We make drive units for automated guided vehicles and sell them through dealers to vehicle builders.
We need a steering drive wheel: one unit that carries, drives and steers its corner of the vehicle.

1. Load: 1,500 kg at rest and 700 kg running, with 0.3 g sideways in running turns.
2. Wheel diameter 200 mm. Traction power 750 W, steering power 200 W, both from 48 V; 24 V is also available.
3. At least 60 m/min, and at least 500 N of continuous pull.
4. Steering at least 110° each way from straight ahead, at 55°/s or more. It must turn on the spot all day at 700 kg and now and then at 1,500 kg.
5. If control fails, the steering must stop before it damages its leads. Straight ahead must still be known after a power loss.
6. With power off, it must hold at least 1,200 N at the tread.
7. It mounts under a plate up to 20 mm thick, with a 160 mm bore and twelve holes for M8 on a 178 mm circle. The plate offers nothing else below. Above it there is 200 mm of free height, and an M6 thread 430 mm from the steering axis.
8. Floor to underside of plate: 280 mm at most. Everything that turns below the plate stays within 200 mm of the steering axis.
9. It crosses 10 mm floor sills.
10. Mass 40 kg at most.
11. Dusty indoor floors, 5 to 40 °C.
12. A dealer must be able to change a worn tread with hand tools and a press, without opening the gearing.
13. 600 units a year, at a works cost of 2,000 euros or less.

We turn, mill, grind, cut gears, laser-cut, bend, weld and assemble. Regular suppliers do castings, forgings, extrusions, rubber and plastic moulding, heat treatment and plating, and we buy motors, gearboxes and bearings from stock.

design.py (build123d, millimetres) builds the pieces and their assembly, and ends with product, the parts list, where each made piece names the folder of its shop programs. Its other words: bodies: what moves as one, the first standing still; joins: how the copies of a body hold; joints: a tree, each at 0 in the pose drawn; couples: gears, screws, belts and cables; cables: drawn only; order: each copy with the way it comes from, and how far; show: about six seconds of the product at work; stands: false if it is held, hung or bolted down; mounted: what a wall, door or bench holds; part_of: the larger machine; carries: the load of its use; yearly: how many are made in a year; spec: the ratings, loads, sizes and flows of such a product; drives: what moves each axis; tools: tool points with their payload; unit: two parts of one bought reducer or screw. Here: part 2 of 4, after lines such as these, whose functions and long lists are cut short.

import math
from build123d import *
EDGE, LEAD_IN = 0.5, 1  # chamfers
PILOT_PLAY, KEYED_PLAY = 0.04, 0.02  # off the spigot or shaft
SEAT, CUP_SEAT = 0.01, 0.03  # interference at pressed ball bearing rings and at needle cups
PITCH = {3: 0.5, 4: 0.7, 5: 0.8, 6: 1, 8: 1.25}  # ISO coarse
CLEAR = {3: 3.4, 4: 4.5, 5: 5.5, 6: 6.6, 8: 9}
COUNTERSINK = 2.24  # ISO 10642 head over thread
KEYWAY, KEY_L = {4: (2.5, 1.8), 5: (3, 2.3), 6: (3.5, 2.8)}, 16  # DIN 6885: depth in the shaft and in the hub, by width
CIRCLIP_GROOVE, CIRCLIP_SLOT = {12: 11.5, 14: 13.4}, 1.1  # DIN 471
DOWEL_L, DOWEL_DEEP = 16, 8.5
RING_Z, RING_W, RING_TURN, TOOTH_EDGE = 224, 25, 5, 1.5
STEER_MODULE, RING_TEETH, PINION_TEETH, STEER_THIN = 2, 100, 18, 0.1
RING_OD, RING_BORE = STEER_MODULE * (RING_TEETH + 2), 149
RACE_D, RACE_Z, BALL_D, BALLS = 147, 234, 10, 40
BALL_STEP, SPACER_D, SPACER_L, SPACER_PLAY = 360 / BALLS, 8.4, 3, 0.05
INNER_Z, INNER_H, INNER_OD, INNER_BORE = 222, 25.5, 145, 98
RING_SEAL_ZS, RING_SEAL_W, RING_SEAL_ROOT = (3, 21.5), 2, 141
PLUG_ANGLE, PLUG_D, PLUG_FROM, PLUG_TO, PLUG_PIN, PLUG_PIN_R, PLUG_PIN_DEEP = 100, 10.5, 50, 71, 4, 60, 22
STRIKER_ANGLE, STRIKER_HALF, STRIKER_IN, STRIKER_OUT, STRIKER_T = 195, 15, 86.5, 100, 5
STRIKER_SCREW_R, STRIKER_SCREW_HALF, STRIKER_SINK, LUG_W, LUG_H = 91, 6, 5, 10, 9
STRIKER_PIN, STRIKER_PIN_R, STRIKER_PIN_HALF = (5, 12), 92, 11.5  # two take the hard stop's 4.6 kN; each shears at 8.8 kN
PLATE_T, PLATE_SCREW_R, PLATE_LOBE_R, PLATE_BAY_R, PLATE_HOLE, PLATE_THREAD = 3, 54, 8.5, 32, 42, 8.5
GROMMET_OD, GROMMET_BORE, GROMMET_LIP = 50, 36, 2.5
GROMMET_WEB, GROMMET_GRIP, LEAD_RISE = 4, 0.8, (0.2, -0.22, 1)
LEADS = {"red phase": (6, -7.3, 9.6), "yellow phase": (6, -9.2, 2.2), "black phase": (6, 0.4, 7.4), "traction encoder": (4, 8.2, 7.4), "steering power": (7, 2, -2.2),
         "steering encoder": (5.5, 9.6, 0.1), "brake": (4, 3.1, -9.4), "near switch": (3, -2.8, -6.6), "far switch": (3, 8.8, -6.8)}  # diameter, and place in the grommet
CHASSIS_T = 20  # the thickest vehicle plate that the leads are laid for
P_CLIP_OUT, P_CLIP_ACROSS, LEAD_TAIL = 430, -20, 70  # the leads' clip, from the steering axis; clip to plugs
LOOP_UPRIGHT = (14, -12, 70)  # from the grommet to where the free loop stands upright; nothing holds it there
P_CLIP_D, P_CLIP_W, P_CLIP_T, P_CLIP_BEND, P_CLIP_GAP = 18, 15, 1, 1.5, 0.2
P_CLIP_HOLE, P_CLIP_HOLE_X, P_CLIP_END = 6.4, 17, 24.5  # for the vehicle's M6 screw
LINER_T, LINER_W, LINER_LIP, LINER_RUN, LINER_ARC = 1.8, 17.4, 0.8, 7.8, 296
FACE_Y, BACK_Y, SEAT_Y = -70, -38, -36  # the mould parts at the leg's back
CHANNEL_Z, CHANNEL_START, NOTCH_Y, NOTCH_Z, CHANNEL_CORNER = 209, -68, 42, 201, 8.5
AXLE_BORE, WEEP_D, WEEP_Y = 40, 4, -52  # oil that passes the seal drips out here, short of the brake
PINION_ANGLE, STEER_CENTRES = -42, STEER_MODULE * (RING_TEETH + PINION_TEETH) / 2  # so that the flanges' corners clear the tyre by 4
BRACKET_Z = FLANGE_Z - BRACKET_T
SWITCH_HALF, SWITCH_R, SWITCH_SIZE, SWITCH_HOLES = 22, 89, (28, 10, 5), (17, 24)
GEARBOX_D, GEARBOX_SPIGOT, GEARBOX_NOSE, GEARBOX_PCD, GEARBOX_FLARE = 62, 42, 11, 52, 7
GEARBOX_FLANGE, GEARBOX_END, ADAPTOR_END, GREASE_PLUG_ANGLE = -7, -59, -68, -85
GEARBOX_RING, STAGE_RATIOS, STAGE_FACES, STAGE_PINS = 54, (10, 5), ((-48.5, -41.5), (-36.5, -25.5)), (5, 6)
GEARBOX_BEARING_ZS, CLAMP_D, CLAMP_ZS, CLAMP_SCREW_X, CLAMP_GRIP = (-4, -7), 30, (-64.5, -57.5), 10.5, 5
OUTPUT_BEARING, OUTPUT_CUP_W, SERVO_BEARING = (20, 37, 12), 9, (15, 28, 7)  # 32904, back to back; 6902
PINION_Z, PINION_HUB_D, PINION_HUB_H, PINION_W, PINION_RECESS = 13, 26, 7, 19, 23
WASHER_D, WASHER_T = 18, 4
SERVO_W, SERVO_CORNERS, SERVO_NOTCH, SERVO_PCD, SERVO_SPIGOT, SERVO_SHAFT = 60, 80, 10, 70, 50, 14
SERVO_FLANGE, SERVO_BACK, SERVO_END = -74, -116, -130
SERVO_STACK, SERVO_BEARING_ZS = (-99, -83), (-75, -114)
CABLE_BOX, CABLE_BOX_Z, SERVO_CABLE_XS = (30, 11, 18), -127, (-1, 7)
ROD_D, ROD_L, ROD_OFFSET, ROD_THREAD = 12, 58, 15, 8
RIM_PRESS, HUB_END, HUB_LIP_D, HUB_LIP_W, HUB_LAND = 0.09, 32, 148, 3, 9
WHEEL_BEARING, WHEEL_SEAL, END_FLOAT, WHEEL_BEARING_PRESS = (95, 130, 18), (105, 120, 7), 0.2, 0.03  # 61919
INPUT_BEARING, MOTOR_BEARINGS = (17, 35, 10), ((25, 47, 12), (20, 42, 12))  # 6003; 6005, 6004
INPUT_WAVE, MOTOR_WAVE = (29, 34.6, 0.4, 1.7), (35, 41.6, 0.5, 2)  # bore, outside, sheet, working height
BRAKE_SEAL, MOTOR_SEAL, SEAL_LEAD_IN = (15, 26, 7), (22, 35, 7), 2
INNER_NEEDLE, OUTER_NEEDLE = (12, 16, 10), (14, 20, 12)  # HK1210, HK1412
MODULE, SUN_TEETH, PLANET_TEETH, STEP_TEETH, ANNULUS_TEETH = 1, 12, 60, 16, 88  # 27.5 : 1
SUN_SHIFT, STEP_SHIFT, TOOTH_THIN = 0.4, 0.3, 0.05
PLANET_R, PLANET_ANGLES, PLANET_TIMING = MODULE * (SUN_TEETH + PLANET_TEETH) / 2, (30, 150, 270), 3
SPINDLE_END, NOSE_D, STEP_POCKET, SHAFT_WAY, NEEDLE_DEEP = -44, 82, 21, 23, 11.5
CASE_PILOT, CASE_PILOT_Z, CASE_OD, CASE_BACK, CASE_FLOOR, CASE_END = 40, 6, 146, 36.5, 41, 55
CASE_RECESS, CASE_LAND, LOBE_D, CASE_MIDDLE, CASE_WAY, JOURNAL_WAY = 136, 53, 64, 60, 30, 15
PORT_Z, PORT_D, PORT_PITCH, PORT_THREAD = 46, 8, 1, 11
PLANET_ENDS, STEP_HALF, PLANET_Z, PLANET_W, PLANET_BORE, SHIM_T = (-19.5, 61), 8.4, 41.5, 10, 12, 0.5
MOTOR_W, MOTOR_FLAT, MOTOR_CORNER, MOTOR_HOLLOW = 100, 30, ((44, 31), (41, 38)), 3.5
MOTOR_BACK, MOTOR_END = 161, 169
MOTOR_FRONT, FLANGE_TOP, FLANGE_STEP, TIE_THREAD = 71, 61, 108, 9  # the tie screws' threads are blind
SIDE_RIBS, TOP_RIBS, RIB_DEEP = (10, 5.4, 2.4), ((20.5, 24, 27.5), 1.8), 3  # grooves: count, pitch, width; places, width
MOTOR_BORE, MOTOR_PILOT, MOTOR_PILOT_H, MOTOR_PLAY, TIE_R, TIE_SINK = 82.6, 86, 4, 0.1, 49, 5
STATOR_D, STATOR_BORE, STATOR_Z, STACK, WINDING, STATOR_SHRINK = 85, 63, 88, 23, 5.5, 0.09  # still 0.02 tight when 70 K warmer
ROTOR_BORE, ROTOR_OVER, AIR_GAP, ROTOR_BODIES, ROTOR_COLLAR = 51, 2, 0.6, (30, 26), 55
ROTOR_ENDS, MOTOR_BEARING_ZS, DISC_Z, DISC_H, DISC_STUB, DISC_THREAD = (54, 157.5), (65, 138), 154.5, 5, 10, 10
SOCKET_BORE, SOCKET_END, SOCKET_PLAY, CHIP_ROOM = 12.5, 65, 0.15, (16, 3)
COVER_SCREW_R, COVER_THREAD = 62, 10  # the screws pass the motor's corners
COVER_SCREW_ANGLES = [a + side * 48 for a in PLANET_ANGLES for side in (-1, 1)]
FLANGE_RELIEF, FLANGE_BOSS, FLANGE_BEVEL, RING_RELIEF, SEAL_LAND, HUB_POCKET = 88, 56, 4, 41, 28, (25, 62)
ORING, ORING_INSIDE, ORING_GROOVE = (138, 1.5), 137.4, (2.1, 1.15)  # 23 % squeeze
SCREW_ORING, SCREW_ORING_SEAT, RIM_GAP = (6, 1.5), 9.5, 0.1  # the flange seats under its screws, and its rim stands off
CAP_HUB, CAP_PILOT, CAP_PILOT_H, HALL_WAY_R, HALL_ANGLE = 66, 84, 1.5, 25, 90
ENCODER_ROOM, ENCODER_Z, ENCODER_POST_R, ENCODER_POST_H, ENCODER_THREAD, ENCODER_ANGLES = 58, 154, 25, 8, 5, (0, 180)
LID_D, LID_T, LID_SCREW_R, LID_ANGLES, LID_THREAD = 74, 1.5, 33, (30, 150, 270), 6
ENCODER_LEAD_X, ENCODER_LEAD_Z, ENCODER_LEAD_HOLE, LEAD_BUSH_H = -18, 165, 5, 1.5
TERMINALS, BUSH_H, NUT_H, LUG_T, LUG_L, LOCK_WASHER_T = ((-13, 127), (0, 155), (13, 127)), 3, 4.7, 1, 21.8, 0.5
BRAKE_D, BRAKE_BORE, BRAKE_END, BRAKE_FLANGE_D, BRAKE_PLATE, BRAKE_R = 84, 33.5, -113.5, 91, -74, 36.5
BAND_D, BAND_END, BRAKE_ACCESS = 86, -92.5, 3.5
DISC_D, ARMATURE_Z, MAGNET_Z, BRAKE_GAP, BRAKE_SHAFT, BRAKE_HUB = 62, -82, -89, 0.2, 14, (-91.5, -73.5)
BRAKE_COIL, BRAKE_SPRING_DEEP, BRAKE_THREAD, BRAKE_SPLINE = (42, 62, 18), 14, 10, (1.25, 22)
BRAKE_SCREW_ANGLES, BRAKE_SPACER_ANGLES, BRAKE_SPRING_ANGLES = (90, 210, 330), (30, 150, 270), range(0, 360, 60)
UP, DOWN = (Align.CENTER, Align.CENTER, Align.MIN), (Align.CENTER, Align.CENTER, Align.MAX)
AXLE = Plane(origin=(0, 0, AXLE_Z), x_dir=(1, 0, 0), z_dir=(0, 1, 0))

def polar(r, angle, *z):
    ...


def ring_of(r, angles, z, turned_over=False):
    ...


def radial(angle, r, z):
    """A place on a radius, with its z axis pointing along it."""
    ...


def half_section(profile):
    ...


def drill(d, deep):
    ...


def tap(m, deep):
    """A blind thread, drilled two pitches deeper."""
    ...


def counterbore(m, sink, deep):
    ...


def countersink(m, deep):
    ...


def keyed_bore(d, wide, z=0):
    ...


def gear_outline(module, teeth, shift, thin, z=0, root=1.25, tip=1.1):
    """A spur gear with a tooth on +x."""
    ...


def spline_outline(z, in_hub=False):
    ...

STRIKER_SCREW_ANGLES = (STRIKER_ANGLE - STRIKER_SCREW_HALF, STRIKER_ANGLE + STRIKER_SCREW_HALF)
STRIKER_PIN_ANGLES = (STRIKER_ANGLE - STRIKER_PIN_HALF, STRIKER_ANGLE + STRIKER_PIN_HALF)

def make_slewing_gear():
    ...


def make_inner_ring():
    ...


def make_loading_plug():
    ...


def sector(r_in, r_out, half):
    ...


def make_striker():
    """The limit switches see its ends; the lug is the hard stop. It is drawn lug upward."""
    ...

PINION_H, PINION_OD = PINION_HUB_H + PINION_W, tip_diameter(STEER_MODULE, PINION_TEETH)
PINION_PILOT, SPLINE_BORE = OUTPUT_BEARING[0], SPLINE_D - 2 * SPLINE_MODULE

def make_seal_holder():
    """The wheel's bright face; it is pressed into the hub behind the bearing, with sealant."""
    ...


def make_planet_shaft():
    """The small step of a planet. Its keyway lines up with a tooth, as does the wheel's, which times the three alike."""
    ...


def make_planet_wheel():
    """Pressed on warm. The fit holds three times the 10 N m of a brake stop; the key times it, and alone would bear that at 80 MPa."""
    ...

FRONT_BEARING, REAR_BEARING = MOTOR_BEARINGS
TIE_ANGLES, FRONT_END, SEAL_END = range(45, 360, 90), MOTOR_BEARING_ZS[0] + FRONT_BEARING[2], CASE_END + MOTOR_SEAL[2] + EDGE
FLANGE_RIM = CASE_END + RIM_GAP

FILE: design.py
MOTOR_FLANGE = [(FLANGE_RELIEF, CASE_LAND), (CASE_RECESS - PILOT_PLAY, CASE_LAND, EDGE), (CASE_RECESS - PILOT_PLAY, FLANGE_RIM), (CASE_OD, FLANGE_RIM),
                (CASE_OD, FLANGE_TOP, FLANGE_BEVEL), (FLANGE_STEP, FLANGE_TOP), (FLANGE_STEP, MOTOR_FRONT, EDGE),
                (MOTOR_PILOT - MOTOR_PLAY, MOTOR_FRONT), (MOTOR_PILOT - MOTOR_PLAY, MOTOR_FRONT + MOTOR_PILOT_H, EDGE), (FLANGE_BOSS, MOTOR_FRONT + MOTOR_PILOT_H),
                (FLANGE_BOSS, FRONT_END, EDGE), (FRONT_BEARING[1], FRONT_END, EDGE), (FRONT_BEARING[1], MOTOR_BEARING_ZS[0]), (RING_RELIEF, MOTOR_BEARING_ZS[0]),
                (RING_RELIEF, MOTOR_BEARING_ZS[0] - 1), (SEAL_LAND, MOTOR_BEARING_ZS[0] - 1), (SEAL_LAND, SEAL_END), (MOTOR_SEAL[1], SEAL_END),
                (MOTOR_SEAL[1], CASE_END, EDGE), (FLANGE_RELIEF, CASE_END)]


def make_motor_flange():
    """The motor's front shield. The motor is closed, sealed and run on the bench, and goes on and off the gear case as one."""
    inside, outside, floor = ORING_INSIDE, ORING_INSIDE + 2 * ORING_GROOVE[0], CASE_END + ORING_GROOVE[1]
    with BuildPart() as flange:
        revolve(half_section(MOTOR_FLANGE), Axis.Z)
        revolve(half_section([(inside, CASE_END), (outside, CASE_END), (outside, floor), (inside, floor)]), Axis.Z, mode=Mode.SUBTRACT)
        with Locations(ring_of(COVER_SCREW_R, COVER_SCREW_ANGLES, FLANGE_TOP)):
            countersink(5, FLANGE_TOP - CASE_LAND)
        with Locations(ring_of(COVER_SCREW_R, COVER_SCREW_ANGLES, CASE_LAND, True)):  # these screws lie inside the big O-ring, so each has its own
            drill(SCREW_ORING_SEAT, ORING_GROOVE[1])
        with Locations(ring_of(TIE_R, TIE_ANGLES, MOTOR_FRONT)):
            tap(5, TIE_THREAD)
        with Locations(ring_of(PLANET_R, PLANET_ANGLES, CASE_LAND, True)):  # room for the planet wheels' hubs
            drill(HUB_POCKET[0], HUB_POCKET[1] - CASE_LAND)
    return flange.part


def motor_outline(z, ribbed):
    corner = [(MOTOR_W / 2, MOTOR_FLAT), *MOTOR_CORNER]
    corner += [(y, x) for x, y in reversed(corner)]
    with BuildSketch(Plane.XY.offset(z)) as outline:
        Polygon(*[Vector(p).rotate(Axis.Z, a) for a in range(0, 360, 90) for p in corner], align=None)
        hollows, *corners = outline.vertices().group_by(lambda v: round(math.hypot(v.X, v.Y), 3))
        fillet(hollows, MOTOR_HOLLOW)
        fillet([v for v in outline.vertices() if any(Vector(v) == Vector(c) for group in corners for c in group)], LEAD_IN)
        if ribbed:
            with GridLocations(MOTOR_W, SIDE_RIBS[1], 2, SIDE_RIBS[0]):
                SlotOverall(2 * RIB_DEEP, SIDE_RIBS[2], mode=Mode.SUBTRACT)
            with Locations([(side * x, up * MOTOR_W / 2) for x in TOP_RIBS[0] for side in (-1, 1) for up in (-1, 1)]):
                SlotOverall(2 * RIB_DEEP, TOP_RIBS[1], rotation=90, mode=Mode.SUBTRACT)
            Circle(MOTOR_BORE / 2, mode=Mode.SUBTRACT)
            with Locations(ring_of(TIE_R, TIE_ANGLES, 0)):
                Circle(CLEAR[5] / 2, mode=Mode.SUBTRACT)
    return outline.sketch


def on_motor_top(x, z):
    return Pos(x, -MOTOR_W / 2, z) * Rot(90, 0, 0)


MOTOR_FRONT_BORE = [(MOTOR_PILOT + 2 * EDGE, MOTOR_FRONT), (MOTOR_PILOT, MOTOR_FRONT + EDGE), (MOTOR_PILOT, STATOR_Z - LEAD_IN), (STATOR_D - STATOR_SHRINK, STATOR_Z),
                    (STATOR_D - STATOR_SHRINK, STATOR_Z + STACK), (MOTOR_BORE, STATOR_Z + STACK)]
MOTOR_BACK_BORE = [(CAP_PILOT + 2 * 0.3, MOTOR_BACK), (CAP_PILOT, MOTOR_BACK - 0.3), (CAP_PILOT, MOTOR_BACK - CAP_PILOT_H - 0.3), (MOTOR_BORE, MOTOR_BACK - CAP_PILOT_H - 0.3)]


def make_motor_case():
    """Heated to 180 C and shrunk on the stator."""
    with BuildPart() as case:
        extrude(motor_outline(MOTOR_FRONT, True), MOTOR_BACK - MOTOR_FRONT, dir=(0, 0, 1))
        for bore in (MOTOR_FRONT_BORE, MOTOR_BACK_BORE):
            revolve(half_section([(0, bore[0][1]), *bore[:-1], (0, bore[-1][1])]), Axis.Z, mode=Mode.SUBTRACT)
        with Locations([on_motor_top(*t) for t in TERMINALS]):
            drill(8, MOTOR_W / 4)
    return case.part


CAP_FLOOR, CAP_BLANK = MOTOR_BEARING_ZS[1] + REAR_BEARING[2] + MOTOR_WAVE[3], 120
END_CAP = [(REAR_BEARING[1], MOTOR_BEARING_ZS[1], EDGE), (CAP_HUB, MOTOR_BEARING_ZS[1], EDGE), (CAP_HUB, MOTOR_BACK - CAP_PILOT_H), (CAP_PILOT - MOTOR_PLAY, MOTOR_BACK - CAP_PILOT_H, 0.3),
           (CAP_PILOT - MOTOR_PLAY, MOTOR_BACK), (CAP_BLANK, MOTOR_BACK), (CAP_BLANK, MOTOR_END), (ENCODER_ROOM, MOTOR_END, EDGE), (ENCODER_ROOM, ENCODER_Z),
           (SHAFT_WAY, ENCODER_Z), (SHAFT_WAY, CAP_FLOOR), (REAR_BEARING[1], CAP_FLOOR)]


def make_end_cap():
    with BuildPart() as cap:
        revolve(half_section(END_CAP), Axis.Z)
        extrude(motor_outline(MOTOR_BEARING_ZS[1], False), MOTOR_END - MOTOR_BEARING_ZS[1], dir=(0, 0, 1), mode=Mode.INTERSECT)
        with Locations(ring_of(TIE_R, TIE_ANGLES, MOTOR_END)):
            counterbore(5, TIE_SINK, MOTOR_END - MOTOR_BACK)
        with Locations(ring_of(LID_SCREW_R, LID_ANGLES, MOTOR_END)):
            tap(3, LID_THREAD)
        with Locations(ring_of(ENCODER_POST_R, ENCODER_ANGLES, ENCODER_Z)):
            tap(3, ENCODER_THREAD)
        with Locations(polar(HALL_WAY_R, HALL_ANGLE, ENCODER_Z)):
            drill(ENCODER_LEAD_HOLE, ENCODER_Z - MOTOR_BEARING_ZS[1])
        with Locations(on_motor_top(ENCODER_LEAD_X, ENCODER_LEAD_Z)):
            drill(ENCODER_LEAD_HOLE, MOTOR_W / 3)
    return cap.part


def make_encoder_cover():
    with BuildPart() as cover:
        Cylinder(LID_D / 2, LID_T, align=UP)
        with Locations(ring_of(LID_SCREW_R, LID_ANGLES, LID_T)):
            drill(CLEAR[3], LID_T)
    return cover.part


DRUM, MAGNETS, STUB = ROTOR_BORE - 0.03, (STATOR_Z - ROTOR_OVER, STATOR_Z + STACK + ROTOR_OVER), DISC_STUB - KEYED_PLAY
FRONT_JOURNAL, REAR_JOURNAL, NOSE_END, SOCKET_FLOOR = FRONT_BEARING[0] + SEAT, REAR_BEARING[0] + SEAT, MOTOR_BEARING_ZS[0] - LEAD_IN, SOCKET_END + CHIP_ROOM[1] + 1
ROTOR_SHAFT = [(SOCKET_BORE, ROTOR_ENDS[0], LEAD_IN), (MOTOR_SEAL[0], ROTOR_ENDS[0], LEAD_IN), (MOTOR_SEAL[0], NOSE_END), (FRONT_JOURNAL, NOSE_END, EDGE), (FRONT_JOURNAL, FRONT_END),
               (ROTOR_BODIES[0], FRONT_END, EDGE), (ROTOR_BODIES[0], MAGNETS[0]), (DRUM, MAGNETS[0], LEAD_IN), (DRUM, MAGNETS[1]), (ROTOR_COLLAR, MAGNETS[1]),
               (ROTOR_COLLAR, MAGNETS[1] + 2, EDGE), (ROTOR_BODIES[1], MAGNETS[1] + 2), (ROTOR_BODIES[1], MOTOR_BEARING_ZS[1], EDGE), (REAR_JOURNAL, MOTOR_BEARING_ZS[1]),
               (REAR_JOURNAL, DISC_Z, EDGE), (STUB, DISC_Z), (STUB, ROTOR_ENDS[1], 0.3), (0, ROTOR_ENDS[1]), (0, SOCKET_FLOOR), (SOCKET_BORE, SOCKET_FLOOR)]


def make_rotor_shaft():
    """Its blind socket takes the sun's teeth loosely, in the gear's oil: a tooth coupling that allows 0.1 of offset."""
    with BuildPart() as shaft:
        revolve(half_section(ROTOR_SHAFT), Axis.Z)
        tube(0, CHIP_ROOM[0], SOCKET_END, SOCKET_END + CHIP_ROOM[1], Mode.SUBTRACT)
        extrude(gear_outline(MODULE, SUN_TEETH, SUN_SHIFT, -SOCKET_PLAY, ROTOR_ENDS[0], tip=1 + SOCKET_PLAY), SOCKET_END - ROTOR_ENDS[0], dir=(0, 0, 1), mode=Mode.SUBTRACT)
        with Locations((0, 0, ROTOR_ENDS[1])):
            tap(4, DISC_THREAD)
    return shaft.part


# ======== Standard parts
def tube(bore, outside, low, high, mode=Mode.ADD):
    revolve(half_section([(bore, low), (outside, low), (outside, high), (bore, high)]), Axis.Z, mode=mode)


def make_tube(bore, outside, long):
    with BuildPart() as ring:
        tube(bore, outside, 0, long)
    return ring.part


def make_screw(m, long, head="cap"):
    """ISO 4762 "cap", DIN 7984 "low", ISO 7380 "button" or ISO 10642 "flat"."""
    across, key = {3: (5.5, 2.5), 4: (7, 3), 5: (8.5, 4), 6: (10, 5), 8: (13, 6)}[m]
    crown = {"cap": [(m, 0), (across, 0), (across, m, m / 10), (0, m)],
             "low": [(m, 0), (across, 0), (across, 0.625 * m, m / 10), (0, 0.625 * m)],
             "button": [(m, 0), (1.9 * m, 0), (1.9 * m, 0.08 * m), (1.7 * m, 0.24 * m), (1.3 * m, 0.43 * m), (0.8 * m, 0.55 * m), (0, 0.55 * m)],
             "flat": [(m, -(COUNTERSINK - 1) * m / 2), (COUNTERSINK * m, 0), (0, 0)]}[head]
    with BuildPart() as screw:
        revolve(half_section([(0, -long), (m, -long, m / 10), *crown]), Axis.Z)
        with BuildSketch(Plane.XY.offset(crown[-1][1])):
            RegularPolygon((key if head == "cap" else 0.6 * m) / 2, 6, major_radius=False)
        extrude(amount=-m * (0.55 if head == "cap" else 0.35), mode=Mode.SUBTRACT)
    return screw.part


def make_dowel(d, long):
    with BuildPart() as pin:
        revolve(half_section([(0, 0), (d, 0, d / 10), (d, long, d / 10), (0, long)]), Axis.Z)
    return pin.part


def make_spring_pin(d, long):
    with BuildPart() as pin:
        revolve(half_section([(0.6 * d, 0), (d, 0, d / 10), (d, long, d / 10), (0.6 * d, long)]), Axis.Z)
        Box(d, 0.15 * d, long, align=(Align.MIN, Align.CENTER, Align.MIN), mode=Mode.SUBTRACT)
    return pin.part


def make_nut():
    with BuildPart() as nut:
        with BuildSketch():
            RegularPolygon(4, 6, major_radius=False)
        extrude(amount=NUT_H)
        revolve(half_section([(5, 0), (9.4, 0, 0.7), (9.4, NUT_H, 0.7), (5, NUT_H)]), Axis.Z, mode=Mode.INTERSECT)
    return nut.part


def make_key(wide, ends=SlotOverall):
    with BuildPart() as key:
        with BuildSketch():
            ends(KEY_L, wide)
        extrude(amount=wide)
        chamfer(key.edges().group_by(Axis.Z)[0] + key.edges().group_by(Axis.Z)[-1], 0.2)
    return key.part


def make_circlip(shaft):
    inner = CIRCLIP_GROOVE[shaft] / 2
    with BuildPart() as clip:
        with BuildSketch():
            with Locations((0, 0.4)):
                Circle(inner + 1.5)
            with Locations((0, -0.6 * inner)):
                Rectangle(10, inner + 3.3, align=(Align.CENTER, Align.MAX))
            Circle(inner + 3.3, mode=Mode.INTERSECT)
            Circle(inner, mode=Mode.SUBTRACT)
            Rectangle(3.3, shaft, align=(Align.CENTER, Align.MAX), mode=Mode.SUBTRACT)
            with Locations(polar(inner + 1.7, -65), polar(inner + 1.7, -115)):
                Circle(0.85, mode=Mode.SUBTRACT)
        extrude(amount=1)
    return clip.part


def make_bearing_outer(bore, outside, wide, sealed=True):
    pitch, ball = (bore + outside) / 2, 0.28 * (outside - bore)
    with BuildPart() as ring:
        revolve(half_section([(pitch + 0.6 * ball, 0), (outside, 0, EDGE), (outside, wide, EDGE), (pitch + 0.6 * ball, wide)]), Axis.Z)
        for z in (0.3, wide - 0.8) if sealed else ():
            tube(pitch - 0.6 * ball + 0.2, pitch + ball, z, z + 0.5)
        with Locations((0, 0, wide / 2)):
            Torus(pitch / 2, ball / 2 + 0.02, mode=Mode.SUBTRACT)
    return ring.part


def make_bearing_inner(bore, outside, wide):
    """With its balls."""
    pitch, ball = (bore + outside) / 2, 0.28 * (outside - bore)
    with BuildPart() as ring:
        revolve(half_section([(bore, 0, EDGE), (pitch - 0.6 * ball, 0), (pitch - 0.6 * ball, wide), (bore, wide, EDGE)]), Axis.Z)
        with Locations((0, 0, wide / 2)), PolarLocations(pitch / 2, int(1.8 * pitch / ball)):
            Sphere(ball / 2)
    return ring.part


def make_taper_cup(bore, outside, wide):
    """Its back lies on z = 0."""
    small = 0.35 * bore + 0.65 * outside
    with BuildPart() as cup:
        revolve(half_section([(small, 0), (outside, 0, EDGE), (outside, OUTPUT_CUP_W), (small + 2 * OUTPUT_CUP_W * math.tan(math.radians(12)), OUTPUT_CUP_W)]), Axis.Z)
    return cup.part


def make_taper_cone(bore, outside, wide):
    """With its rollers."""
    with BuildPart() as cone:
        revolve(half_section([(bore, 0), (bore + 3.5, 0), (bore + 6.4, wide - 2.4), (bore + 8, wide - 2.4), (bore + 8, wide), (bore, wide, EDGE)]), Axis.Z)
        with Locations([Rot(0, 0, a) * Pos((bore + outside) / 4 + 0.3, 0, 5.3) * Rot(0, 10.2, 0) for a in range(0, 360, 20)]):
            Cone(1.9, 2.15, 8)
    return cone.part


def make_needle_cup(bore, outside, long):
    wall = (outside - bore) / 4 - 0.5
    with BuildPart() as cup:
        revolve(half_section([(bore + 0.6, 0), (outside, 0, 0.4), (outside, long, 0.4), (bore + 0.6, long)]), Axis.Z)
        tube(bore, outside - 2 * wall, wall, long - wall, Mode.SUBTRACT)
    return cup.part


def make_needles(bore, outside, long):
    needle, wall = (outside - bore) / 4 + 0.5, (outside - bore) / 4 - 0.5
    with BuildPart() as cage:
        tube(bore + 0.6 * needle, bore + 1.5 * needle, wall + 0.1, long - wall - 0.1)
        with Locations((0, 0, long / 2)), PolarLocations((bore + needle) / 2, 20):
            Cylinder(needle / 2 - 0.01, long - 2 * wall - 1.4)
    return cage.part


def make_lip_seal(shaft, outside, wide):
    """DIN 3760 A; the air side lies on z = 0."""
    case = [(0.93, 0), (1, 0.1), (1, 0.9), (0.93, 1), (0.76, 1), (0.72, 0.95), (0.72, 0.28)]
    lip = [(0.3, 0.28), (0.25, 0.42), (0.3, 0.56), (0.4, 0.62), (0.4, 0.72), (0.36, 0.88), (0.3, 0.95), (0.23, 0.95), (0, 0.72), (0.2, 0.28), (0.22, 0)]
    with BuildPart() as seal:
        revolve(half_section([(shaft + a * (outside - shaft), b * wide) for a, b in case] + [(shaft + 2 * a * wide, b * wide) for a, b in lip]), Axis.Z)
    return seal.part


def make_o_ring(bore, cord):
    with BuildPart() as ring:
        Torus((bore + cord) / 2, cord / 2)
    return ring.part


def make_wave_washer(bore, outside, sheet, high):
    def wave(radius):
        rise = (high - sheet) / 2
        return Edge.make_spline([polar(radius, a, rise + rise * math.cos(math.radians(3 * a))) for a in range(0, 360, 10)], periodic=True)

    with BuildPart() as washer:
        extrude(Face.make_surface_from_curves(wave(bore / 2), wave(outside / 2)), amount=sheet, dir=(0, 0, 1))
    return washer.part


def make_ball():
    with BuildPart() as ball:
        Sphere(BALL_D / 2)
    return ball.part


def make_ball_spacer(closing=False):
    """Cupped at both ends. A closing spacer is crowned at one, so that the last ball passes it."""
    ball = RACE_D / 2 * math.sin(math.radians(BALL_STEP / 2))
    web = ball - BALL_D / 2 - SPACER_PLAY
    top = [(SPACER_D, web - 0.5), (0, web)] if closing else [(SPACER_D, SPACER_L / 2), (0, SPACER_L / 2)]
    with BuildPart() as spacer:
        revolve(half_section([(0, -SPACER_L / 2), (SPACER_D, -SPACER_L / 2), *top]), Axis.Z)
        with Locations([(0, 0, side * ball) for side in ((-1,) if closing else (-1, 1))]):
            Sphere(BALL_D / 2 + SPACER_PLAY, mode=Mode.SUBTRACT)
    return spacer.part


def make_ring_seal():
    with BuildPart() as seal:
        revolve(half_section([(RING_SEAL_ROOT, 0), (INNER_OD + 1, 0), (RING_BORE + 0.4, 0.8), (RING_BORE + 0.4, 1.2), (INNER_OD + 1, RING_SEAL_W), (RING_SEAL_ROOT, RING_SEAL_W)]), Axis.Z)
    return seal.part


def make_grease_nipple():
    """DIN 3405 A, with a funnel for the gun's nozzle."""
    with BuildPart() as nipple:
        with BuildSketch():
            RegularPolygon(3.5, 6, major_radius=False)
            Circle(3, mode=Mode.SUBTRACT)
        extrude(amount=3)
        revolve(half_section([(2.5, -6.5), (6, -6.5, 0.6), (6, 3), (5.5, 3), (2, 1.5), (0, 1.5), (0, 0), (2.5, 0)]), Axis.Z)
    return nipple.part


def make_oil_plug():
    with BuildPart() as plug:
        revolve(half_section([(0, -PORT_D), (PORT_D, -PORT_D, 0.6), (PORT_D, 0, 0.6), (0, 0)]), Axis.Z)
        with BuildSketch():
            RegularPolygon(PORT_D / 4, 6, major_radius=False)
        extrude(amount=-PORT_D / 2, mode=Mode.SUBTRACT)
    return plug.part


def make_breather():
    """A sintered filter in a hexagon body."""
    with BuildPart() as breather:
        with BuildSketch():
            RegularPolygon(5.5, 6, major_radius=False)
        extrude(amount=5)
        revolve(half_section([(0, -PORT_D), (PORT_D, -PORT_D, 0.6), (PORT_D, 5), (10, 5), (10, 9, LEAD_IN), (0, 9)]), Axis.Z)
        with Locations((0, 0, 6)):
            drill(4, 6 + PORT_D)
    return breather.part


def make_grommet():
    """Its web grips each lead, so that neither a pull nor the steering's twist reaches the terminals."""
    with BuildPart() as grommet:
        with BuildSketch(Plane.XZ) as section:
            with Locations((GROMMET_BORE / 2, -GROMMET_LIP)):
                Rectangle((GROMMET_OD - GROMMET_BORE) / 2, PLATE_T + 2 * GROMMET_LIP, align=Align.MIN)
            fillet(section.vertices(), 0.8 * GROMMET_LIP)
        revolve(axis=Axis.Z)
        tube(PLATE_HOLE + GROMMET_GRIP, GROMMET_OD + 1, 0, PLATE_T, Mode.SUBTRACT)
        Cylinder(GROMMET_BORE / 2 + 1, GROMMET_WEB, align=UP)
        for d, x, y in LEADS.values():
            with Locations(Plane(origin=(x, y, PLATE_T), z_dir=LEAD_RISE)):
                Cylinder(d / 2, 3 * GROMMET_WEB, mode=Mode.SUBTRACT)
    return grommet.part


def make_lead_bush():
    """Squeezed between hole and lead"""
    bore, shank = LEADS["traction encoder"][0], ENCODER_LEAD_HOLE + 0.3
    with BuildPart() as bush:
        revolve(half_section([(bore, -8), (shank, -8, 0.3), (shank, 0), (7.5, 0), (7.5, LEAD_BUSH_H, EDGE), (bore, LEAD_BUSH_H)]), Axis.Z)
    return bush.part


def make_limit_switch():
    """Flat inductive switch; it looks upward at its inner end."""
    with BuildPart() as switch:
        Box(*SWITCH_SIZE, align=(Align.MIN, Align.CENTER, Align.MIN))
        fillet(switch.edges().filter_by(Axis.Z), 1)
        with Locations([(x, 0, SWITCH_SIZE[2]) for x in SWITCH_HOLES]):
            drill(CLEAR[3], SWITCH_SIZE[2])
        with Locations((5, 0, SWITCH_SIZE[2])):
            drill(7, 0.2)
    return switch.part


def make_cable_tie(bundle):
    with BuildPart() as tie:
        tube(bundle, bundle + 2, -1.2, 1.2)
        with Locations((-bundle / 2 - 0.2, 0, 0)):
            Box(3.8, 4.6, 4.6, align=(Align.MAX, Align.CENTER, Align.CENTER))
    return tie.part


P_CLIP_Z = P_CLIP_D / 2 + LINER_T + P_CLIP_T


def make_p_clip_band():
    """The leads' first hold on the vehicle, drawn shut; they run along y."""
    loop, bend, upper = P_CLIP_Z - P_CLIP_T / 2, P_CLIP_BEND + P_CLIP_T / 2, 1.5 * P_CLIP_T + P_CLIP_GAP
    fall = math.degrees(math.asin((P_CLIP_Z - upper - bend) / (loop + bend)))
    knee = polar(loop + bend, fall)[0]
    with BuildPart() as band:
        with BuildLine(Plane.XZ) as path:
            Line((P_CLIP_END, P_CLIP_T / 2), (0, P_CLIP_T / 2))
            CenterArc((0, P_CLIP_Z), loop, -90, -270 - fall)
            CenterArc((knee, upper + bend), bend, 180 - fall, 90 + fall)
            Line((knee, upper), (P_CLIP_END, upper))
        with BuildSketch(Plane(origin=(P_CLIP_END, 0, P_CLIP_T / 2), x_dir=(0, 1, 0), z_dir=(-1, 0, 0))):
            Rectangle(P_CLIP_W, P_CLIP_T)
        sweep(path=path.line)
        with Locations((P_CLIP_HOLE_X, 0, P_CLIP_Z)):
            drill(P_CLIP_HOLE, P_CLIP_Z)
        fillet(band.edges().filter_by(Axis.Z).group_by(Axis.X)[-1], 0.4 * P_CLIP_W)
    return band.part


def make_p_clip_liner():
    """A rubber channel over the band's edges; it squeezes the bundle, so that no twist reaches the plugs."""
    with BuildPart() as liner:
        with BuildSketch(Plane.YZ) as channel:
            with Locations((0, (P_CLIP_T + LINER_T - LINER_LIP) / 2)):
                Rectangle(LINER_W, P_CLIP_T + LINER_T + LINER_LIP)
            with Locations((0, P_CLIP_T / 2)):
                Rectangle(P_CLIP_W + 0.1, P_CLIP_T + 0.1, mode=Mode.SUBTRACT)
            with Locations((0, -0.5)):
                Rectangle(P_CLIP_W - 4, 1.2, mode=Mode.SUBTRACT)
        extrude(amount=LINER_RUN)
        revolve(channel.sketch, axis=Axis((0, 0, P_CLIP_Z), (0, 1, 0)), revolution_arc=LINER_ARC)
        split(bisect_by=Plane.XY)  # the screw presses its lips flat on the chassis
    return liner.part


def make_plug(d, long, pins):
    """A keyed round cable plug; the leads come in at z = 0."""
    with BuildPart() as plug:
        revolve(half_section([(0, 0), (0.7 * d, 0, 1), (0.7 * d, 0.25 * long), (0.85 * d, 0.3 * long), (0.85 * d, 0.65 * long), (d, 0.65 * long, 1), (d, long, 1),
                              (0.75 * d, long), (0.75 * d, long - 8), (0, long - 8)]), Axis.Z)
        with Locations((0, 0, long - 8)):
            with PolarLocations(0.22 * d, pins):
                Cylinder(0.16 * d / pins + 0.2, 6, align=UP)
            with Locations((0.375 * d, 0, 0)):
                Box(2.4, 2, 8, align=UP)
    return plug.part


# ======== Bought: the traction motor's stator, rotor, encoder and terminals
def make_stack(bore, outside, low, high, slots):
    with BuildPart() as stack:
        tube(bore, outside, low, high)
        with Locations((0, 0, low)), PolarLocations(bore / 2, slots):
            Box(2.4, 1.2, high - low, align=UP, mode=Mode.SUBTRACT)
    return stack.part


def make_windings(bore, outside, low, high, tall, slots):
    with BuildPart() as windings:
        for start, end in ((low, low - tall), (high, high + tall)):
            revolve(half_section([(bore + 2.6, start), (outside - 4.4, start), (outside - 4.4, end, 0.3 * tall), (bore + 2.6, end, 0.3 * tall)]), Axis.Z)
            with Locations((0, 0, end)), PolarLocations((bore + outside) / 4, slots):
                Box(outside - bore, 1, 1.5 * tall, mode=Mode.SUBTRACT)
    return windings.part


def make_magnet_rotor():
    outside = STATOR_BORE - 2 * AIR_GAP
    with BuildPart() as rotor:
        tube(ROTOR_BORE, outside, *MAGNETS)
        with Locations((0, 0, MAGNETS[0])), PolarLocations(outside / 2, 20):
            Box(6, 0.5, MAGNETS[1] - MAGNETS[0], align=UP, mode=Mode.SUBTRACT)
    return rotor.part


def make_hall_board():
    """The stator's maker sets it on the windings. Its three sensors read the magnets themselves, so nothing has to be phased; the thermistor ends on it too."""
    top = STATOR_Z + STACK + WINDING
    with BuildPart() as board:
        extrude(Plane.XY.offset(top) * sector(STATOR_BORE / 2 + 0.4, STATOR_D / 2 - 4, 60), 1.2, dir=(0, 0, 1))
        with Locations([Rot(0, 0, a) * Pos(STATOR_BORE / 2 + 0.65, 0, top + 0.8) for a in (-12, 0, 12)]):
            Box(1, 2.8, WINDING + 0.6, align=DOWN)
    return board.part


def make_encoder_board():
    with BuildPart() as board:
        tube(SHAFT_WAY, ENCODER_ROOM - 2, ENCODER_POST_H - 1.6, ENCODER_POST_H)
        with PolarLocations(ENCODER_POST_R, 2):
            Cylinder(2.8, ENCODER_POST_H, align=UP)
            Cylinder(CLEAR[3] / 2, ENCODER_POST_H, align=UP, mode=Mode.SUBTRACT)
        with Locations((0, 17, ENCODER_POST_H - 1.6)):  # the reading head
            Box(8, 6, 1.4, align=DOWN)
        with Locations((0, 0, ENCODER_POST_H)):
            with Locations((ENCODER_LEAD_X, -12)):  # the lead's keyed socket
                Box(8, 7, 6, align=UP)
            with Locations((12, -16), (-12, 16), (12, 16)):  # line drivers
                Box(6, 5, 1.5, align=UP)
    return board.part


def make_code_disc():
    """A screw clamps it on the shaft's shoulder, which sets the gap to the reading head."""
    with BuildPart() as disc:
        revolve(half_section([(DISC_STUB, 0, 0.3), (20, 0), (20, 3), (40, 3), (40, 4), (20, 4), (20, DISC_H), (CLEAR[4], DISC_H), (CLEAR[4], 3.5), (DISC_STUB, 3.5)]), Axis.Z)
    return disc.part


def make_terminal_bush():
    with BuildPart() as bush:
        revolve(half_section([(5, -9), (8, -9, EDGE), (8, 0), (11, 0), (11, BUSH_H, EDGE), (5, BUSH_H)]), Axis.Z)
    return bush.part

def make_terminal_stud():
    with BuildPart() as stud:
        revolve(half_section([(0, -14), (5, -14, EDGE), (5, 16, EDGE), (0, 16)]), Axis.Z)
    return stud.part


def make_lug():
    with BuildPart() as lug:
        with BuildSketch():
            Circle(4.75)
            Rectangle(8.1, 4.8, align=(Align.MIN, Align.CENTER))
            Circle(2.65, mode=Mode.SUBTRACT)
        extrude(amount=LUG_T)
        with BuildSketch(Plane.YZ.offset(7.5)), Locations((0, 2.8)):
            Circle(2.8)
            Circle(1.8, mode=Mode.SUBTRACT)
        extrude(amount=6.2)
    return lug.part


def make_lug_sleeve():
    with BuildPart() as sleeve:
        with BuildSketch(Plane.YZ.offset(8.3)), Locations((0, 2.8)):
            Circle(3.8)
            Circle(2.83, mode=Mode.SUBTRACT)
        extrude(amount=LUG_L - 8.3)
    return sleeve.part


# ======== Bought: the brake, with its coil on, so that the disc runs free; its springs are drawn as sleeves
def make_brake_flange():
    with BuildPart() as flange:
        revolve(half_section([(BRAKE_BORE, BRAKE_PLATE), (BRAKE_FLANGE_D, BRAKE_PLATE, EDGE), (BRAKE_FLANGE_D, FACE_Y, LEAD_IN), (AXLE_BORE - PILOT_PLAY, FACE_Y),
                              (AXLE_BORE - PILOT_PLAY, FACE_Y + 2, EDGE), (BRAKE_BORE, FACE_Y + 2)]), Axis.Z)
        with Locations(ring_of(BRAKE_R, BRAKE_SCREW_ANGLES, FACE_Y)):
            drill(CLEAR[4], FACE_Y - BRAKE_PLATE)
        with Locations(ring_of(BRAKE_R, BRAKE_SPACER_ANGLES, FACE_Y)):
            countersink(4, FACE_Y - BRAKE_PLATE)
    return flange.part


def make_brake_magnet():
    with BuildPart() as magnet:
        revolve(half_section([(BRAKE_BORE, BRAKE_END, EDGE), (BRAKE_D, BRAKE_END, LEAD_IN), (BRAKE_D, MAGNET_Z), (BRAKE_BORE, MAGNET_Z)]), Axis.Z)
        tube(*BRAKE_COIL[:2], MAGNET_Z - BRAKE_COIL[2], MAGNET_Z, Mode.SUBTRACT)
        with Locations(ring_of(BRAKE_R, BRAKE_SCREW_ANGLES, MAGNET_Z)):  # a key reaches the mounting screws through these
            drill(BRAKE_ACCESS, MAGNET_Z - BRAKE_END)
        with Locations(ring_of(BRAKE_R, BRAKE_SPACER_ANGLES, MAGNET_Z)):
            drill(4, 14)
            drill(4 - PITCH[4], MAGNET_Z - BRAKE_END)
        with Locations(ring_of(BRAKE_R, BRAKE_SPRING_ANGLES, MAGNET_Z)):
            drill(6.5, BRAKE_SPRING_DEEP)
        with Locations(ring_of(BRAKE_R + 1.5, (0, 180), BRAKE_END, True)):  # for a hand release
            drill(4, 6)
    return magnet.part


def make_brake_armature():
    with BuildPart() as armature:
        tube(BRAKE_BORE, BRAKE_D - 1, MAGNET_Z, ARMATURE_Z - BRAKE_GAP)
        for d, angles in ((7.3, BRAKE_SPACER_ANGLES), (CLEAR[4], BRAKE_SCREW_ANGLES)):
            with Locations(ring_of(BRAKE_R, angles, ARMATURE_Z)):
                drill(d, ARMATURE_Z - MAGNET_Z)
    return armature.part


def make_brake_disc():
    with BuildPart() as disc:
        with Locations((0, 0, ARMATURE_Z - BRAKE_GAP / 2)):
            Cylinder(DISC_D / 2, BRAKE_PLATE - ARMATURE_Z, align=UP)
        extrude(gear_outline(*BRAKE_SPLINE, 0, -0.05, MAGNET_Z, 0.6, 0.7), BRAKE_PLATE - MAGNET_Z, dir=(0, 0, 1), mode=Mode.SUBTRACT)
    return disc.part


def make_brake_hub():
    with BuildPart() as hub:
        extrude(gear_outline(*BRAKE_SPLINE, 0, 0, BRAKE_HUB[0], 0.7, 0.6), BRAKE_HUB[1] - BRAKE_HUB[0], dir=(0, 0, 1))
        extrude(keyed_bore(BRAKE_SHAFT, 5, BRAKE_HUB[0]), BRAKE_HUB[1] - BRAKE_HUB[0], mode=Mode.SUBTRACT)
    return hub.part


def make_dust_band():
    """Stretched over the magnet body, it covers armature and disc."""
    middle, grip = (BAND_END + BRAKE_PLATE) / 2, 0.98 * BRAKE_D
    with BuildPart() as band:
        revolve(half_section([(grip, BAND_END), (BAND_D + 0.6, BAND_END, EDGE), (BAND_D + 0.6, middle - 4), (BAND_D, middle - 3), (BAND_D, middle + 3), (BAND_D + 0.6, middle + 4),
                              (BAND_D + 0.6, BRAKE_PLATE), (BRAKE_D, BRAKE_PLATE), (BRAKE_D, MAGNET_Z), (grip, MAGNET_Z)]), Axis.Z)
    return band.part


# ======== Bought: the steering gearbox and its servo motor; the gearbox's teeth are left undrawn
STAGE_SUNS = [GEARBOX_RING / (ratio - 1) for ratio in STAGE_RATIOS]
STAGE_RADII = [(GEARBOX_RING + sun) / 4 for sun in STAGE_SUNS]
SHAFT_TOP, SERVO_SHAFT_END = PINION_Z + PINION_H - WASHER_T - EDGE, -52
OUTPUT_LOW, OUTPUT_HIGH = GEARBOX_BEARING_ZS[1] - OUTPUT_BEARING[2], GEARBOX_BEARING_ZS[0] + OUTPUT_BEARING[2]
CLAMP_SEAT = Pos(CLAMP_SCREW_X, CLAMP_GRIP, sum(CLAMP_ZS) / 2) * Rot(-90, 0, 0)


def make_gearbox_flange():
    """With the output seal as its lip"""
    (upper, lower), seat, spigot = GEARBOX_BEARING_ZS, OUTPUT_BEARING[1], GEARBOX_SPIGOT - PILOT_PLAY
    with BuildPart() as flange:
        revolve(half_section([(seat, OUTPUT_LOW), (46, OUTPUT_LOW), (46, GEARBOX_FLANGE), (GEARBOX_D, GEARBOX_FLANGE), (GEARBOX_D, 0, EDGE), (spigot, 0), (spigot, GEARBOX_NOSE, EDGE),
                              (PINION_HUB_D + 0.4, GEARBOX_NOSE), (PINION_HUB_D + 0.4, OUTPUT_HIGH + 1), (seat, OUTPUT_HIGH + 1), (seat, upper), (32, upper), (32, lower), (seat, lower)]), Axis.Z)
        with PolarLocations(GEARBOX_PCD / 2, 4, 45):
            drill(5, -GEARBOX_FLANGE)
    return flange.part


def square_flange(wide, z):
    with BuildSketch(Plane.XY.offset(z)) as outline:
        Rectangle(wide, wide)
        Circle(SERVO_CORNERS / 2, mode=Mode.INTERSECT)
    return outline.sketch


def make_gearbox_case():
    """Its foot blends from round into the adaptor's square."""
    plug = Plane(radial(GREASE_PLUG_ANGLE, GEARBOX_D / 2 + 0.6, GEARBOX_FLANGE - 5.5))
    with BuildPart() as case:
        revolve(half_section([(GEARBOX_RING, GEARBOX_END), (SERVO_CORNERS - 1, GEARBOX_END), (GEARBOX_D - 0.1, GEARBOX_END + GEARBOX_FLARE), (GEARBOX_D - 0.1, GEARBOX_FLANGE, 0.3),
                              (GEARBOX_RING, GEARBOX_FLANGE)]), Axis.Z)
        extrude(square_flange(GEARBOX_D, GEARBOX_END), -GEARBOX_END, mode=Mode.INTERSECT)
        with Locations(plug):  # the grease plug
            Cylinder(3.8, 2, align=DOWN)
        with BuildSketch(plug):
            RegularPolygon(1.5, 6, major_radius=False)
        extrude(amount=-2, mode=Mode.SUBTRACT)
    return case.part


def make_gearbox_adaptor():
    with BuildPart() as adaptor:
        extrude(square_flange(GEARBOX_D, ADAPTOR_END), GEARBOX_END - ADAPTOR_END)
        with Locations((0, 0, GEARBOX_END)):
            drill(CLAMP_D + 4, GEARBOX_END - ADAPTOR_END)
            with PolarLocations(SERVO_PCD / 2, 4, 45):
                drill(5, GEARBOX_END - ADAPTOR_END)
        with Locations((0, 0, ADAPTOR_END + 3.5)):
            drill(SERVO_SPIGOT, 3.5)
        with Locations(CLAMP_SEAT * Pos(0, 0, GEARBOX_D / 2)):  # for the clamp screw's key
            drill(3.2, GEARBOX_D / 2)
    return adaptor.part


def make_gearbox_input():
    """The slit clamp on the motor's shaft, with the first sun."""
    low, high, sun = *CLAMP_ZS, STAGE_SUNS[0] - 0.1
    with BuildPart() as hub:
        revolve(half_section([(SERVO_SHAFT, low, EDGE), (CLAMP_D, low), (CLAMP_D, high), (20, high), (20, -50, EDGE), (sun, -50), (sun, STAGE_FACES[0][1]), (0, STAGE_FACES[0][1]),
                              (0, SERVO_SHAFT_END + 0.5), (SERVO_SHAFT, SERVO_SHAFT_END + 0.5)]), Axis.Z)
        with Locations((0, 0, low)):
            Box(CLAMP_D, 1.5, high - low + 3, align=(Align.MIN, Align.CENTER, Align.MIN), mode=Mode.SUBTRACT)
        with Locations(CLAMP_SEAT):
            Cylinder(3, CLAMP_D, align=UP, mode=Mode.SUBTRACT)
            drill(CLEAR[3], CLAMP_GRIP)
            drill(3, CLAMP_D)
    return hub.part


def planet_pins(stage):
    low, high = STAGE_FACES[stage]
    with Locations((0, 0, 0)), PolarLocations(STAGE_RADII[stage], 3):
        revolve_at = [(0, low - 0.8), (STAGE_PINS[stage] + 2, low - 0.8), (STAGE_PINS[stage] + 2, low - 0.1), (STAGE_PINS[stage] - 0.04, low - 0.1),
                      (STAGE_PINS[stage] - 0.04, high + 1), (0, high + 1)]
        add(Solid.revolve(half_section(revolve_at).face(), 360, Axis.Z))


def make_gearbox_carrier():
    """The first carrier, with the second sun."""
    low, sun = STAGE_FACES[0][1] + 0.1, STAGE_SUNS[1] - 0.1
    with BuildPart() as carrier:
        revolve(half_section([(0, low), (42, low), (42, low + 3.5), (sun, low + 3.5), (sun, STAGE_FACES[1][1]), (0, STAGE_FACES[1][1])]), Axis.Z)
        planet_pins(0)
    return carrier.part


def make_gearbox_output():
    low, journal, pilot, pilot_end = STAGE_FACES[1][1] + 0.1, OUTPUT_BEARING[0], PINION_PILOT - KEYED_PLAY, PINION_Z + PINION_HUB_H - EDGE
    with BuildPart() as output:
        revolve(half_section([(0, low), (46, low), (46, low + 5.4), (PINION_HUB_D, low + 5.4), (PINION_HUB_D, OUTPUT_LOW), (journal, OUTPUT_LOW), (journal, OUTPUT_HIGH),
                              (PINION_HUB_D, OUTPUT_HIGH), (PINION_HUB_D, PINION_Z), (pilot, PINION_Z), (pilot, pilot_end, EDGE), (0, pilot_end)]), Axis.Z)
        extrude(spline_outline(pilot_end), SHAFT_TOP - pilot_end)
        planet_pins(1)
        with Locations((0, 0, SHAFT_TOP)):
            tap(5, 14)
    return output.part


def make_gearbox_planet(stage):
    with BuildPart() as planet:
        tube(STAGE_PINS[stage], (GEARBOX_RING - STAGE_SUNS[stage]) / 2 - 0.1, *STAGE_FACES[stage])
    return planet.part


def servo_outline(z):
    with BuildSketch(Plane.XY.offset(z)) as outline:
        Rectangle(SERVO_W, SERVO_W)
        with GridLocations(SERVO_W, SERVO_W, 2, 2):
            RectangleRounded(2 * SERVO_NOTCH, 2 * SERVO_NOTCH, 4.5, mode=Mode.SUBTRACT)
        fillet([v for v in outline.vertices() if max(abs(v.X), abs(v.Y)) > SERVO_W / 2 - 0.01], 1.5)
    return outline.sketch


def make_servo_case():
    front, rear = SERVO_BEARING_ZS
    with BuildPart() as case:
        extrude(square_flange(SERVO_W, SERVO_FLANGE), ADAPTOR_END - SERVO_FLANGE)
        with Locations(ring_of(SERVO_PCD / 2, TIE_ANGLES, ADAPTOR_END)):
            drill(CLEAR[5], ADAPTOR_END - SERVO_FLANGE)
        tube(0, SERVO_SPIGOT - PILOT_PLAY, ADAPTOR_END, ADAPTOR_END + 3)
        extrude(servo_outline(SERVO_BACK), SERVO_FLANGE - SERVO_BACK)
        room = [(0, SERVO_BACK), (22, SERVO_BACK), (22, rear), (SERVO_BEARING[1], rear), (SERVO_BEARING[1], rear + SERVO_BEARING[2]), (52, rear + SERVO_BEARING[2]), (52, front),
                (SERVO_BEARING[1], front), (SERVO_BEARING[1], front + SERVO_BEARING[2]), (22, front + SERVO_BEARING[2]), (22, ADAPTOR_END + 3), (0, ADAPTOR_END + 3)]
        revolve(half_section(room), Axis.Z, mode=Mode.SUBTRACT)
    return case.part


def make_servo_cover():
    """The rear cover, with the box that the cables leave."""
    with BuildPart() as cover:
        extrude(servo_outline(SERVO_END), SERVO_BACK - SERVO_END)
        chamfer(cover.edges().group_by(Axis.Z)[0], EDGE)
        with BuildSketch(Plane.XY.offset(CABLE_BOX_Z)) as box:
            with Locations((0, -SERVO_W / 2)):
                Rectangle(*CABLE_BOX[:2], align=(Align.CENTER, Align.MAX))
            fillet(box.vertices().group_by(Axis.Y)[0], 3)
        extrude(amount=CABLE_BOX[2])
        with Locations((0, 0, SERVO_BACK)):
            Box(21, 36, 10, align=DOWN, mode=Mode.SUBTRACT)
        with Locations(Plane.XZ.offset(SERVO_W / 2 + CABLE_BOX[1])), Locations((0, CABLE_BOX_Z + CABLE_BOX[2] / 2)), GridLocations(21, 10, 2, 2):
            drill(3, 0.8)
        with Locations(Pos(ROD_OFFSET, 0, SERVO_END) * Rot(180, 0, 0)):
            drill(6, ROD_THREAD + 2)
    return cover.part


def make_servo_rotor():
    (front, rear), (low, high), journal = SERVO_BEARING_ZS, SERVO_STACK, SERVO_BEARING[0]
    rear_top = rear + SERVO_BEARING[2]
    with BuildPart() as rotor:
        revolve(half_section([(0, SERVO_BACK - 4), (6, SERVO_BACK - 4), (6, rear - 1), (journal, rear - 1), (journal, rear_top), (18, rear_top), (18, low), (29, low), (29, high), (18, high),
                              (18, front), (journal, front), (journal, ADAPTOR_END + 2), (SERVO_SHAFT, ADAPTOR_END + 2), (SERVO_SHAFT, SERVO_SHAFT_END, EDGE), (0, SERVO_SHAFT_END)]), Axis.Z)
        with Locations((0, 0, low)), PolarLocations(14.5, 10):
            Box(5, 0.5, high - low, align=UP, mode=Mode.SUBTRACT)
    return rotor.part


def make_servo_encoder():
    """The multi-turn encoder's board, with its chip under the magnet in the shaft's end. A Wiegand coil counts the turns, also without power."""
    with BuildPart() as board:
        with Locations((0, 0, SERVO_BACK - 10)):
            with GridLocations(14, 28, 2, 2):
                Cylinder(1.5, 2, align=UP)
            with Locations((0, 0, 2)):
                Box(20, 34, 1.6, align=UP)
                Box(5, 5, 3, align=UP)
                with Locations((0, -13)):
                    Box(12, 5, 5.5, align=UP)
                with Locations((0, 7, 3.4)):
                    Cylinder(2, 15, rotation=(0, 90, 0))
    return board.part


# ======== Places
ON_AXLE = AXLE.location
STEER = Rot(0, 0, PINION_ANGLE) * Pos(STEER_CENTRES, 0, BRACKET_Z)
SLEW = Pos(0, 0, RING_Z) * Rot(0, 0, RING_TURN)
OVER = Rot(180, 0, 0)
PINION_TURN = 180 - (180 - (PINION_ANGLE - RING_TURN) * RING_TEETH) / PINION_TEETH  # a tooth faces a gap
OUTPUT = STEER * Rot(0, 0, PINION_TURN)
WHEEL = ON_AXLE * Rot(0, 0, PLANET_ANGLES[0] - (PLANET_ANGLES[0] - PLANET_TIMING) * STEP_TEETH % 360 / ANNULUS_TEETH)
PLANETS = [ON_AXLE * p * Rot(0, 0, PLANET_TIMING) for p in ring_of(PLANET_R, PLANET_ANGLES, 0)]
STAGE_PLANETS = [[frame * p for p in ring_of(r, (0, 120, 240), 0)] for frame, r in zip((STEER, OUTPUT), STAGE_RADII)]
STUDS = [ON_AXLE * on_motor_top(*t) * Rot(0, 0, -90) for t in TERMINALS]
LUGS = [s * Pos(0, 0, BUSH_H + NUT_H) for s in STUDS]
PLUG_AT = radial(PLUG_ANGLE, 0, RACE_Z)
# Balls and spacers in turn, from the side opposite the loading hole toward it; the last ball lies at the hole.
TRAIN = [180] + [180 + side * k * BALL_STEP / 2 for k in range(1, BALLS) for side in (-1, 1)] + [0]
BALL_TURNS = [a for k, a in enumerate(TRAIN) if (k + 1) // 2 % 2 == 0]
SPACER_TURNS, CLOSING_TURNS = [a for a in TRAIN[:-3] if a not in BALL_TURNS], TRAIN[-3:-1]


def spacer_place(turn):
    return Rot(0, 0, PLUG_ANGLE + turn) * Pos(RACE_D / 2 * math.cos(math.radians(BALL_STEP / 2)), 0, RACE_Z) * Rot(90 if turn < 180 else -90, 0, 0)


def along(z):
    return ON_AXLE * Pos(0, 0, z)


def spot(place, *point):
    return tuple(round(v, 6) for v in (place * Pos(*point)).position)


# ======== Leads
# They rise through the chassis plate's bore into the vehicle, where a free loop of over half a metre, from the tie to a clip on the chassis, takes the steering's twist
LEADS_AWAY, PLUG_OUT, CHANNEL_MIDDLE, GROMMET_Z = Rot(0, 0, 48), P_CLIP_OUT + LEAD_TAIL, CHANNEL_Z + 4.5, INNER_Z + INNER_H + PLATE_T
CHASSIS_TOP = RING_Z + RING_W + CHASSIS_T
P_CLIP = LEADS_AWAY * Pos(P_CLIP_OUT, P_CLIP_ACROSS, CHASSIS_TOP) * Rot(0, 0, 90)
PLUGS = {"Traction power plug-1": (32, 70, 4, 13, 36), "Steering power plug-1": (22, 50, 4, -15, 35), "Encoder plug-1": (20, 50, 12, 21, 10),
         "Encoder plug-2": (20, 50, 12, 0, 10), "Signal plug-1": (24, 50, 8, -23, 12)}  # diameter, length, pins, place across, height over the chassis
TIES = [STEER * Plane(origin=(-11, -40, -56), x_dir=(0, 1, 0), z_dir=(-1, 0, 1)).location, Plane(origin=(19, -84, 181), x_dir=(0.5, 1, 0), z_dir=(-0.8, 0.4, 0.5)).location]
TOP_TIE = LEADS_AWAY * Plane(origin=(4, -4, GROMMET_Z + 12), x_dir=(1, 0, -0.5), z_dir=(0.5, -0.4, 1)).location
LOOP = LEADS_AWAY * Pos(0, 0, GROMMET_Z) * Pos(*LOOP_UPRIGHT)
BUNDLE, TOP_BUNDLE, TOP_SQUEEZE = 13.4, 24, 0.8
HALL_RUN = [(STATOR_BORE / 2 + 2.5, STATOR_Z + STACK + WINDING + 1.2), (HALL_WAY_R, MOTOR_BEARING_ZS[1] - LEAD_BUSH_H), (HALL_WAY_R, ENCODER_Z + ENCODER_POST_H - 1.6)]


def plug_place(name):
    across, up = PLUGS[name][3:]
    return LEADS_AWAY * Pos(PLUG_OUT, P_CLIP_ACROSS + across, CHASSIS_TOP + up) * Rot(0, 90, 0)


if __name__ == "__main__":
    m8_low, m8x16, m8x35, m8x40, m5x14 = make_screw(8, 30, "low"), make_screw(8, 16), make_screw(8, 35), make_screw(8, 40), make_screw(5, 14)
    m5x12, m5x25, m5x100, m4x12, m3x12 = make_screw(5, 12), make_screw(5, 25), make_screw(5, 100), make_screw(4, 12), make_screw(3, 12)
    m5_flat, m4_flat, m4_button, m3_button = make_screw(5, 16, "flat"), make_screw(4, 30, "flat"), make_screw(4, 10, "button"), make_screw(3, 6, "button")
    dowel, striker_pin, nut, key_4, brake_clip = make_dowel(6, DOWEL_L), make_spring_pin(*STRIKER_PIN), make_nut(), make_key(4), make_circlip(BRAKE_SHAFT)
    ball, spacer, ring_seal, switch, clip = make_ball(), make_ball_spacer(), make_ring_seal(), make_limit_switch(), make_circlip(PLANET_BORE)
    planet_shaft, planet_wheel, wheel_seal, holder, oil_plug = make_planet_shaft(), make_planet_wheel(), make_lip_seal(*WHEEL_SEAL), make_seal_holder(), make_oil_plug()
    wheel_outer, input_outer, servo_outer = make_bearing_outer(*WHEEL_BEARING, sealed=False), make_bearing_outer(*INPUT_BEARING), make_bearing_outer(*SERVO_BEARING)
    wheel_inner, input_inner, servo_inner = (make_bearing_inner(*b) for b in (WHEEL_BEARING, INPUT_BEARING, SERVO_BEARING))
    output_cup, output_cone = make_taper_cup(*OUTPUT_BEARING), make_taper_cone(*OUTPUT_BEARING)
    output_places = [STEER * Pos(0, 0, z) * way for z, way in zip(GEARBOX_BEARING_ZS, (Pos(), OVER))]
    small_cup, small_needles, large_cup, large_needles = (make(*n) for n in (INNER_NEEDLE, OUTER_NEEDLE) for make in (make_needle_cup, make_needles))
    small_shim, large_shim = make_tube(12.05, 18, SHIM_T), make_tube(14.05, 20, SHIM_T)
    screw_o_ring, lock_washer = make_o_ring(*SCREW_ORING), make_tube(5.3, 10, LOCK_WASHER_T)
    bush, stud, lug, sleeve, lead_bush = make_terminal_bush(), make_terminal_stud(), make_lug(), make_lug_sleeve(), make_lead_bush()
    brake_spacer, brake_spring = make_tube(4.3, 7, BRAKE_PLATE - MAGNET_Z), make_tube(3.8, 6.2, BRAKE_SPRING_DEEP)
    first_planet, second_planet, encoder_plug = make_gearbox_planet(0), make_gearbox_planet(1), make_plug(*PLUGS["Encoder plug-1"][:3])
    wheel_bearing_zs, small_needle_z, large_needle_z = (-HUB_LAND - WHEEL_BEARING[2], HUB_LAND), -HUB_LAND - EDGE - INNER_NEEDLE[2], CASE_FLOOR - EDGE - OUTER_NEEDLE[2]
    plate_z, tie, closing_spacer = INNER_Z + INNER_H, make_cable_tie(BUNDLE), make_ball_spacer(closing=True)

    assembly = Compound(children=[
        SLEW * make_slewing_gear(),  # Slewing gear-1
        SLEW * Rot(0, 0, STRIKER_ANGLE) * OVER * make_striker(),  # Striker-1
        *[SLEW * p * m5x25 for p in ring_of(STRIKER_SCREW_R, STRIKER_SCREW_ANGLES, RING_W - STRIKER_SINK)],  # Striker screw
        *[SLEW * p * striker_pin for p in ring_of(STRIKER_PIN_R, STRIKER_PIN_ANGLES, -STRIKER_T)],  # Striker pin
        Pos(0, 0, INNER_Z) * make_inner_ring(),  # Inner ring-1
        *[Pos(*polar(RACE_D / 2, PLUG_ANGLE + a, RACE_Z)) * ball for a in BALL_TURNS],  # Ball
        *[spacer_place(a) * spacer for a in SPACER_TURNS],  # Ball spacer
        *[spacer_place(a) * closing_spacer for a in CLOSING_TURNS],  # Closing spacer
        PLUG_AT * make_loading_plug(),  # Loading plug-1
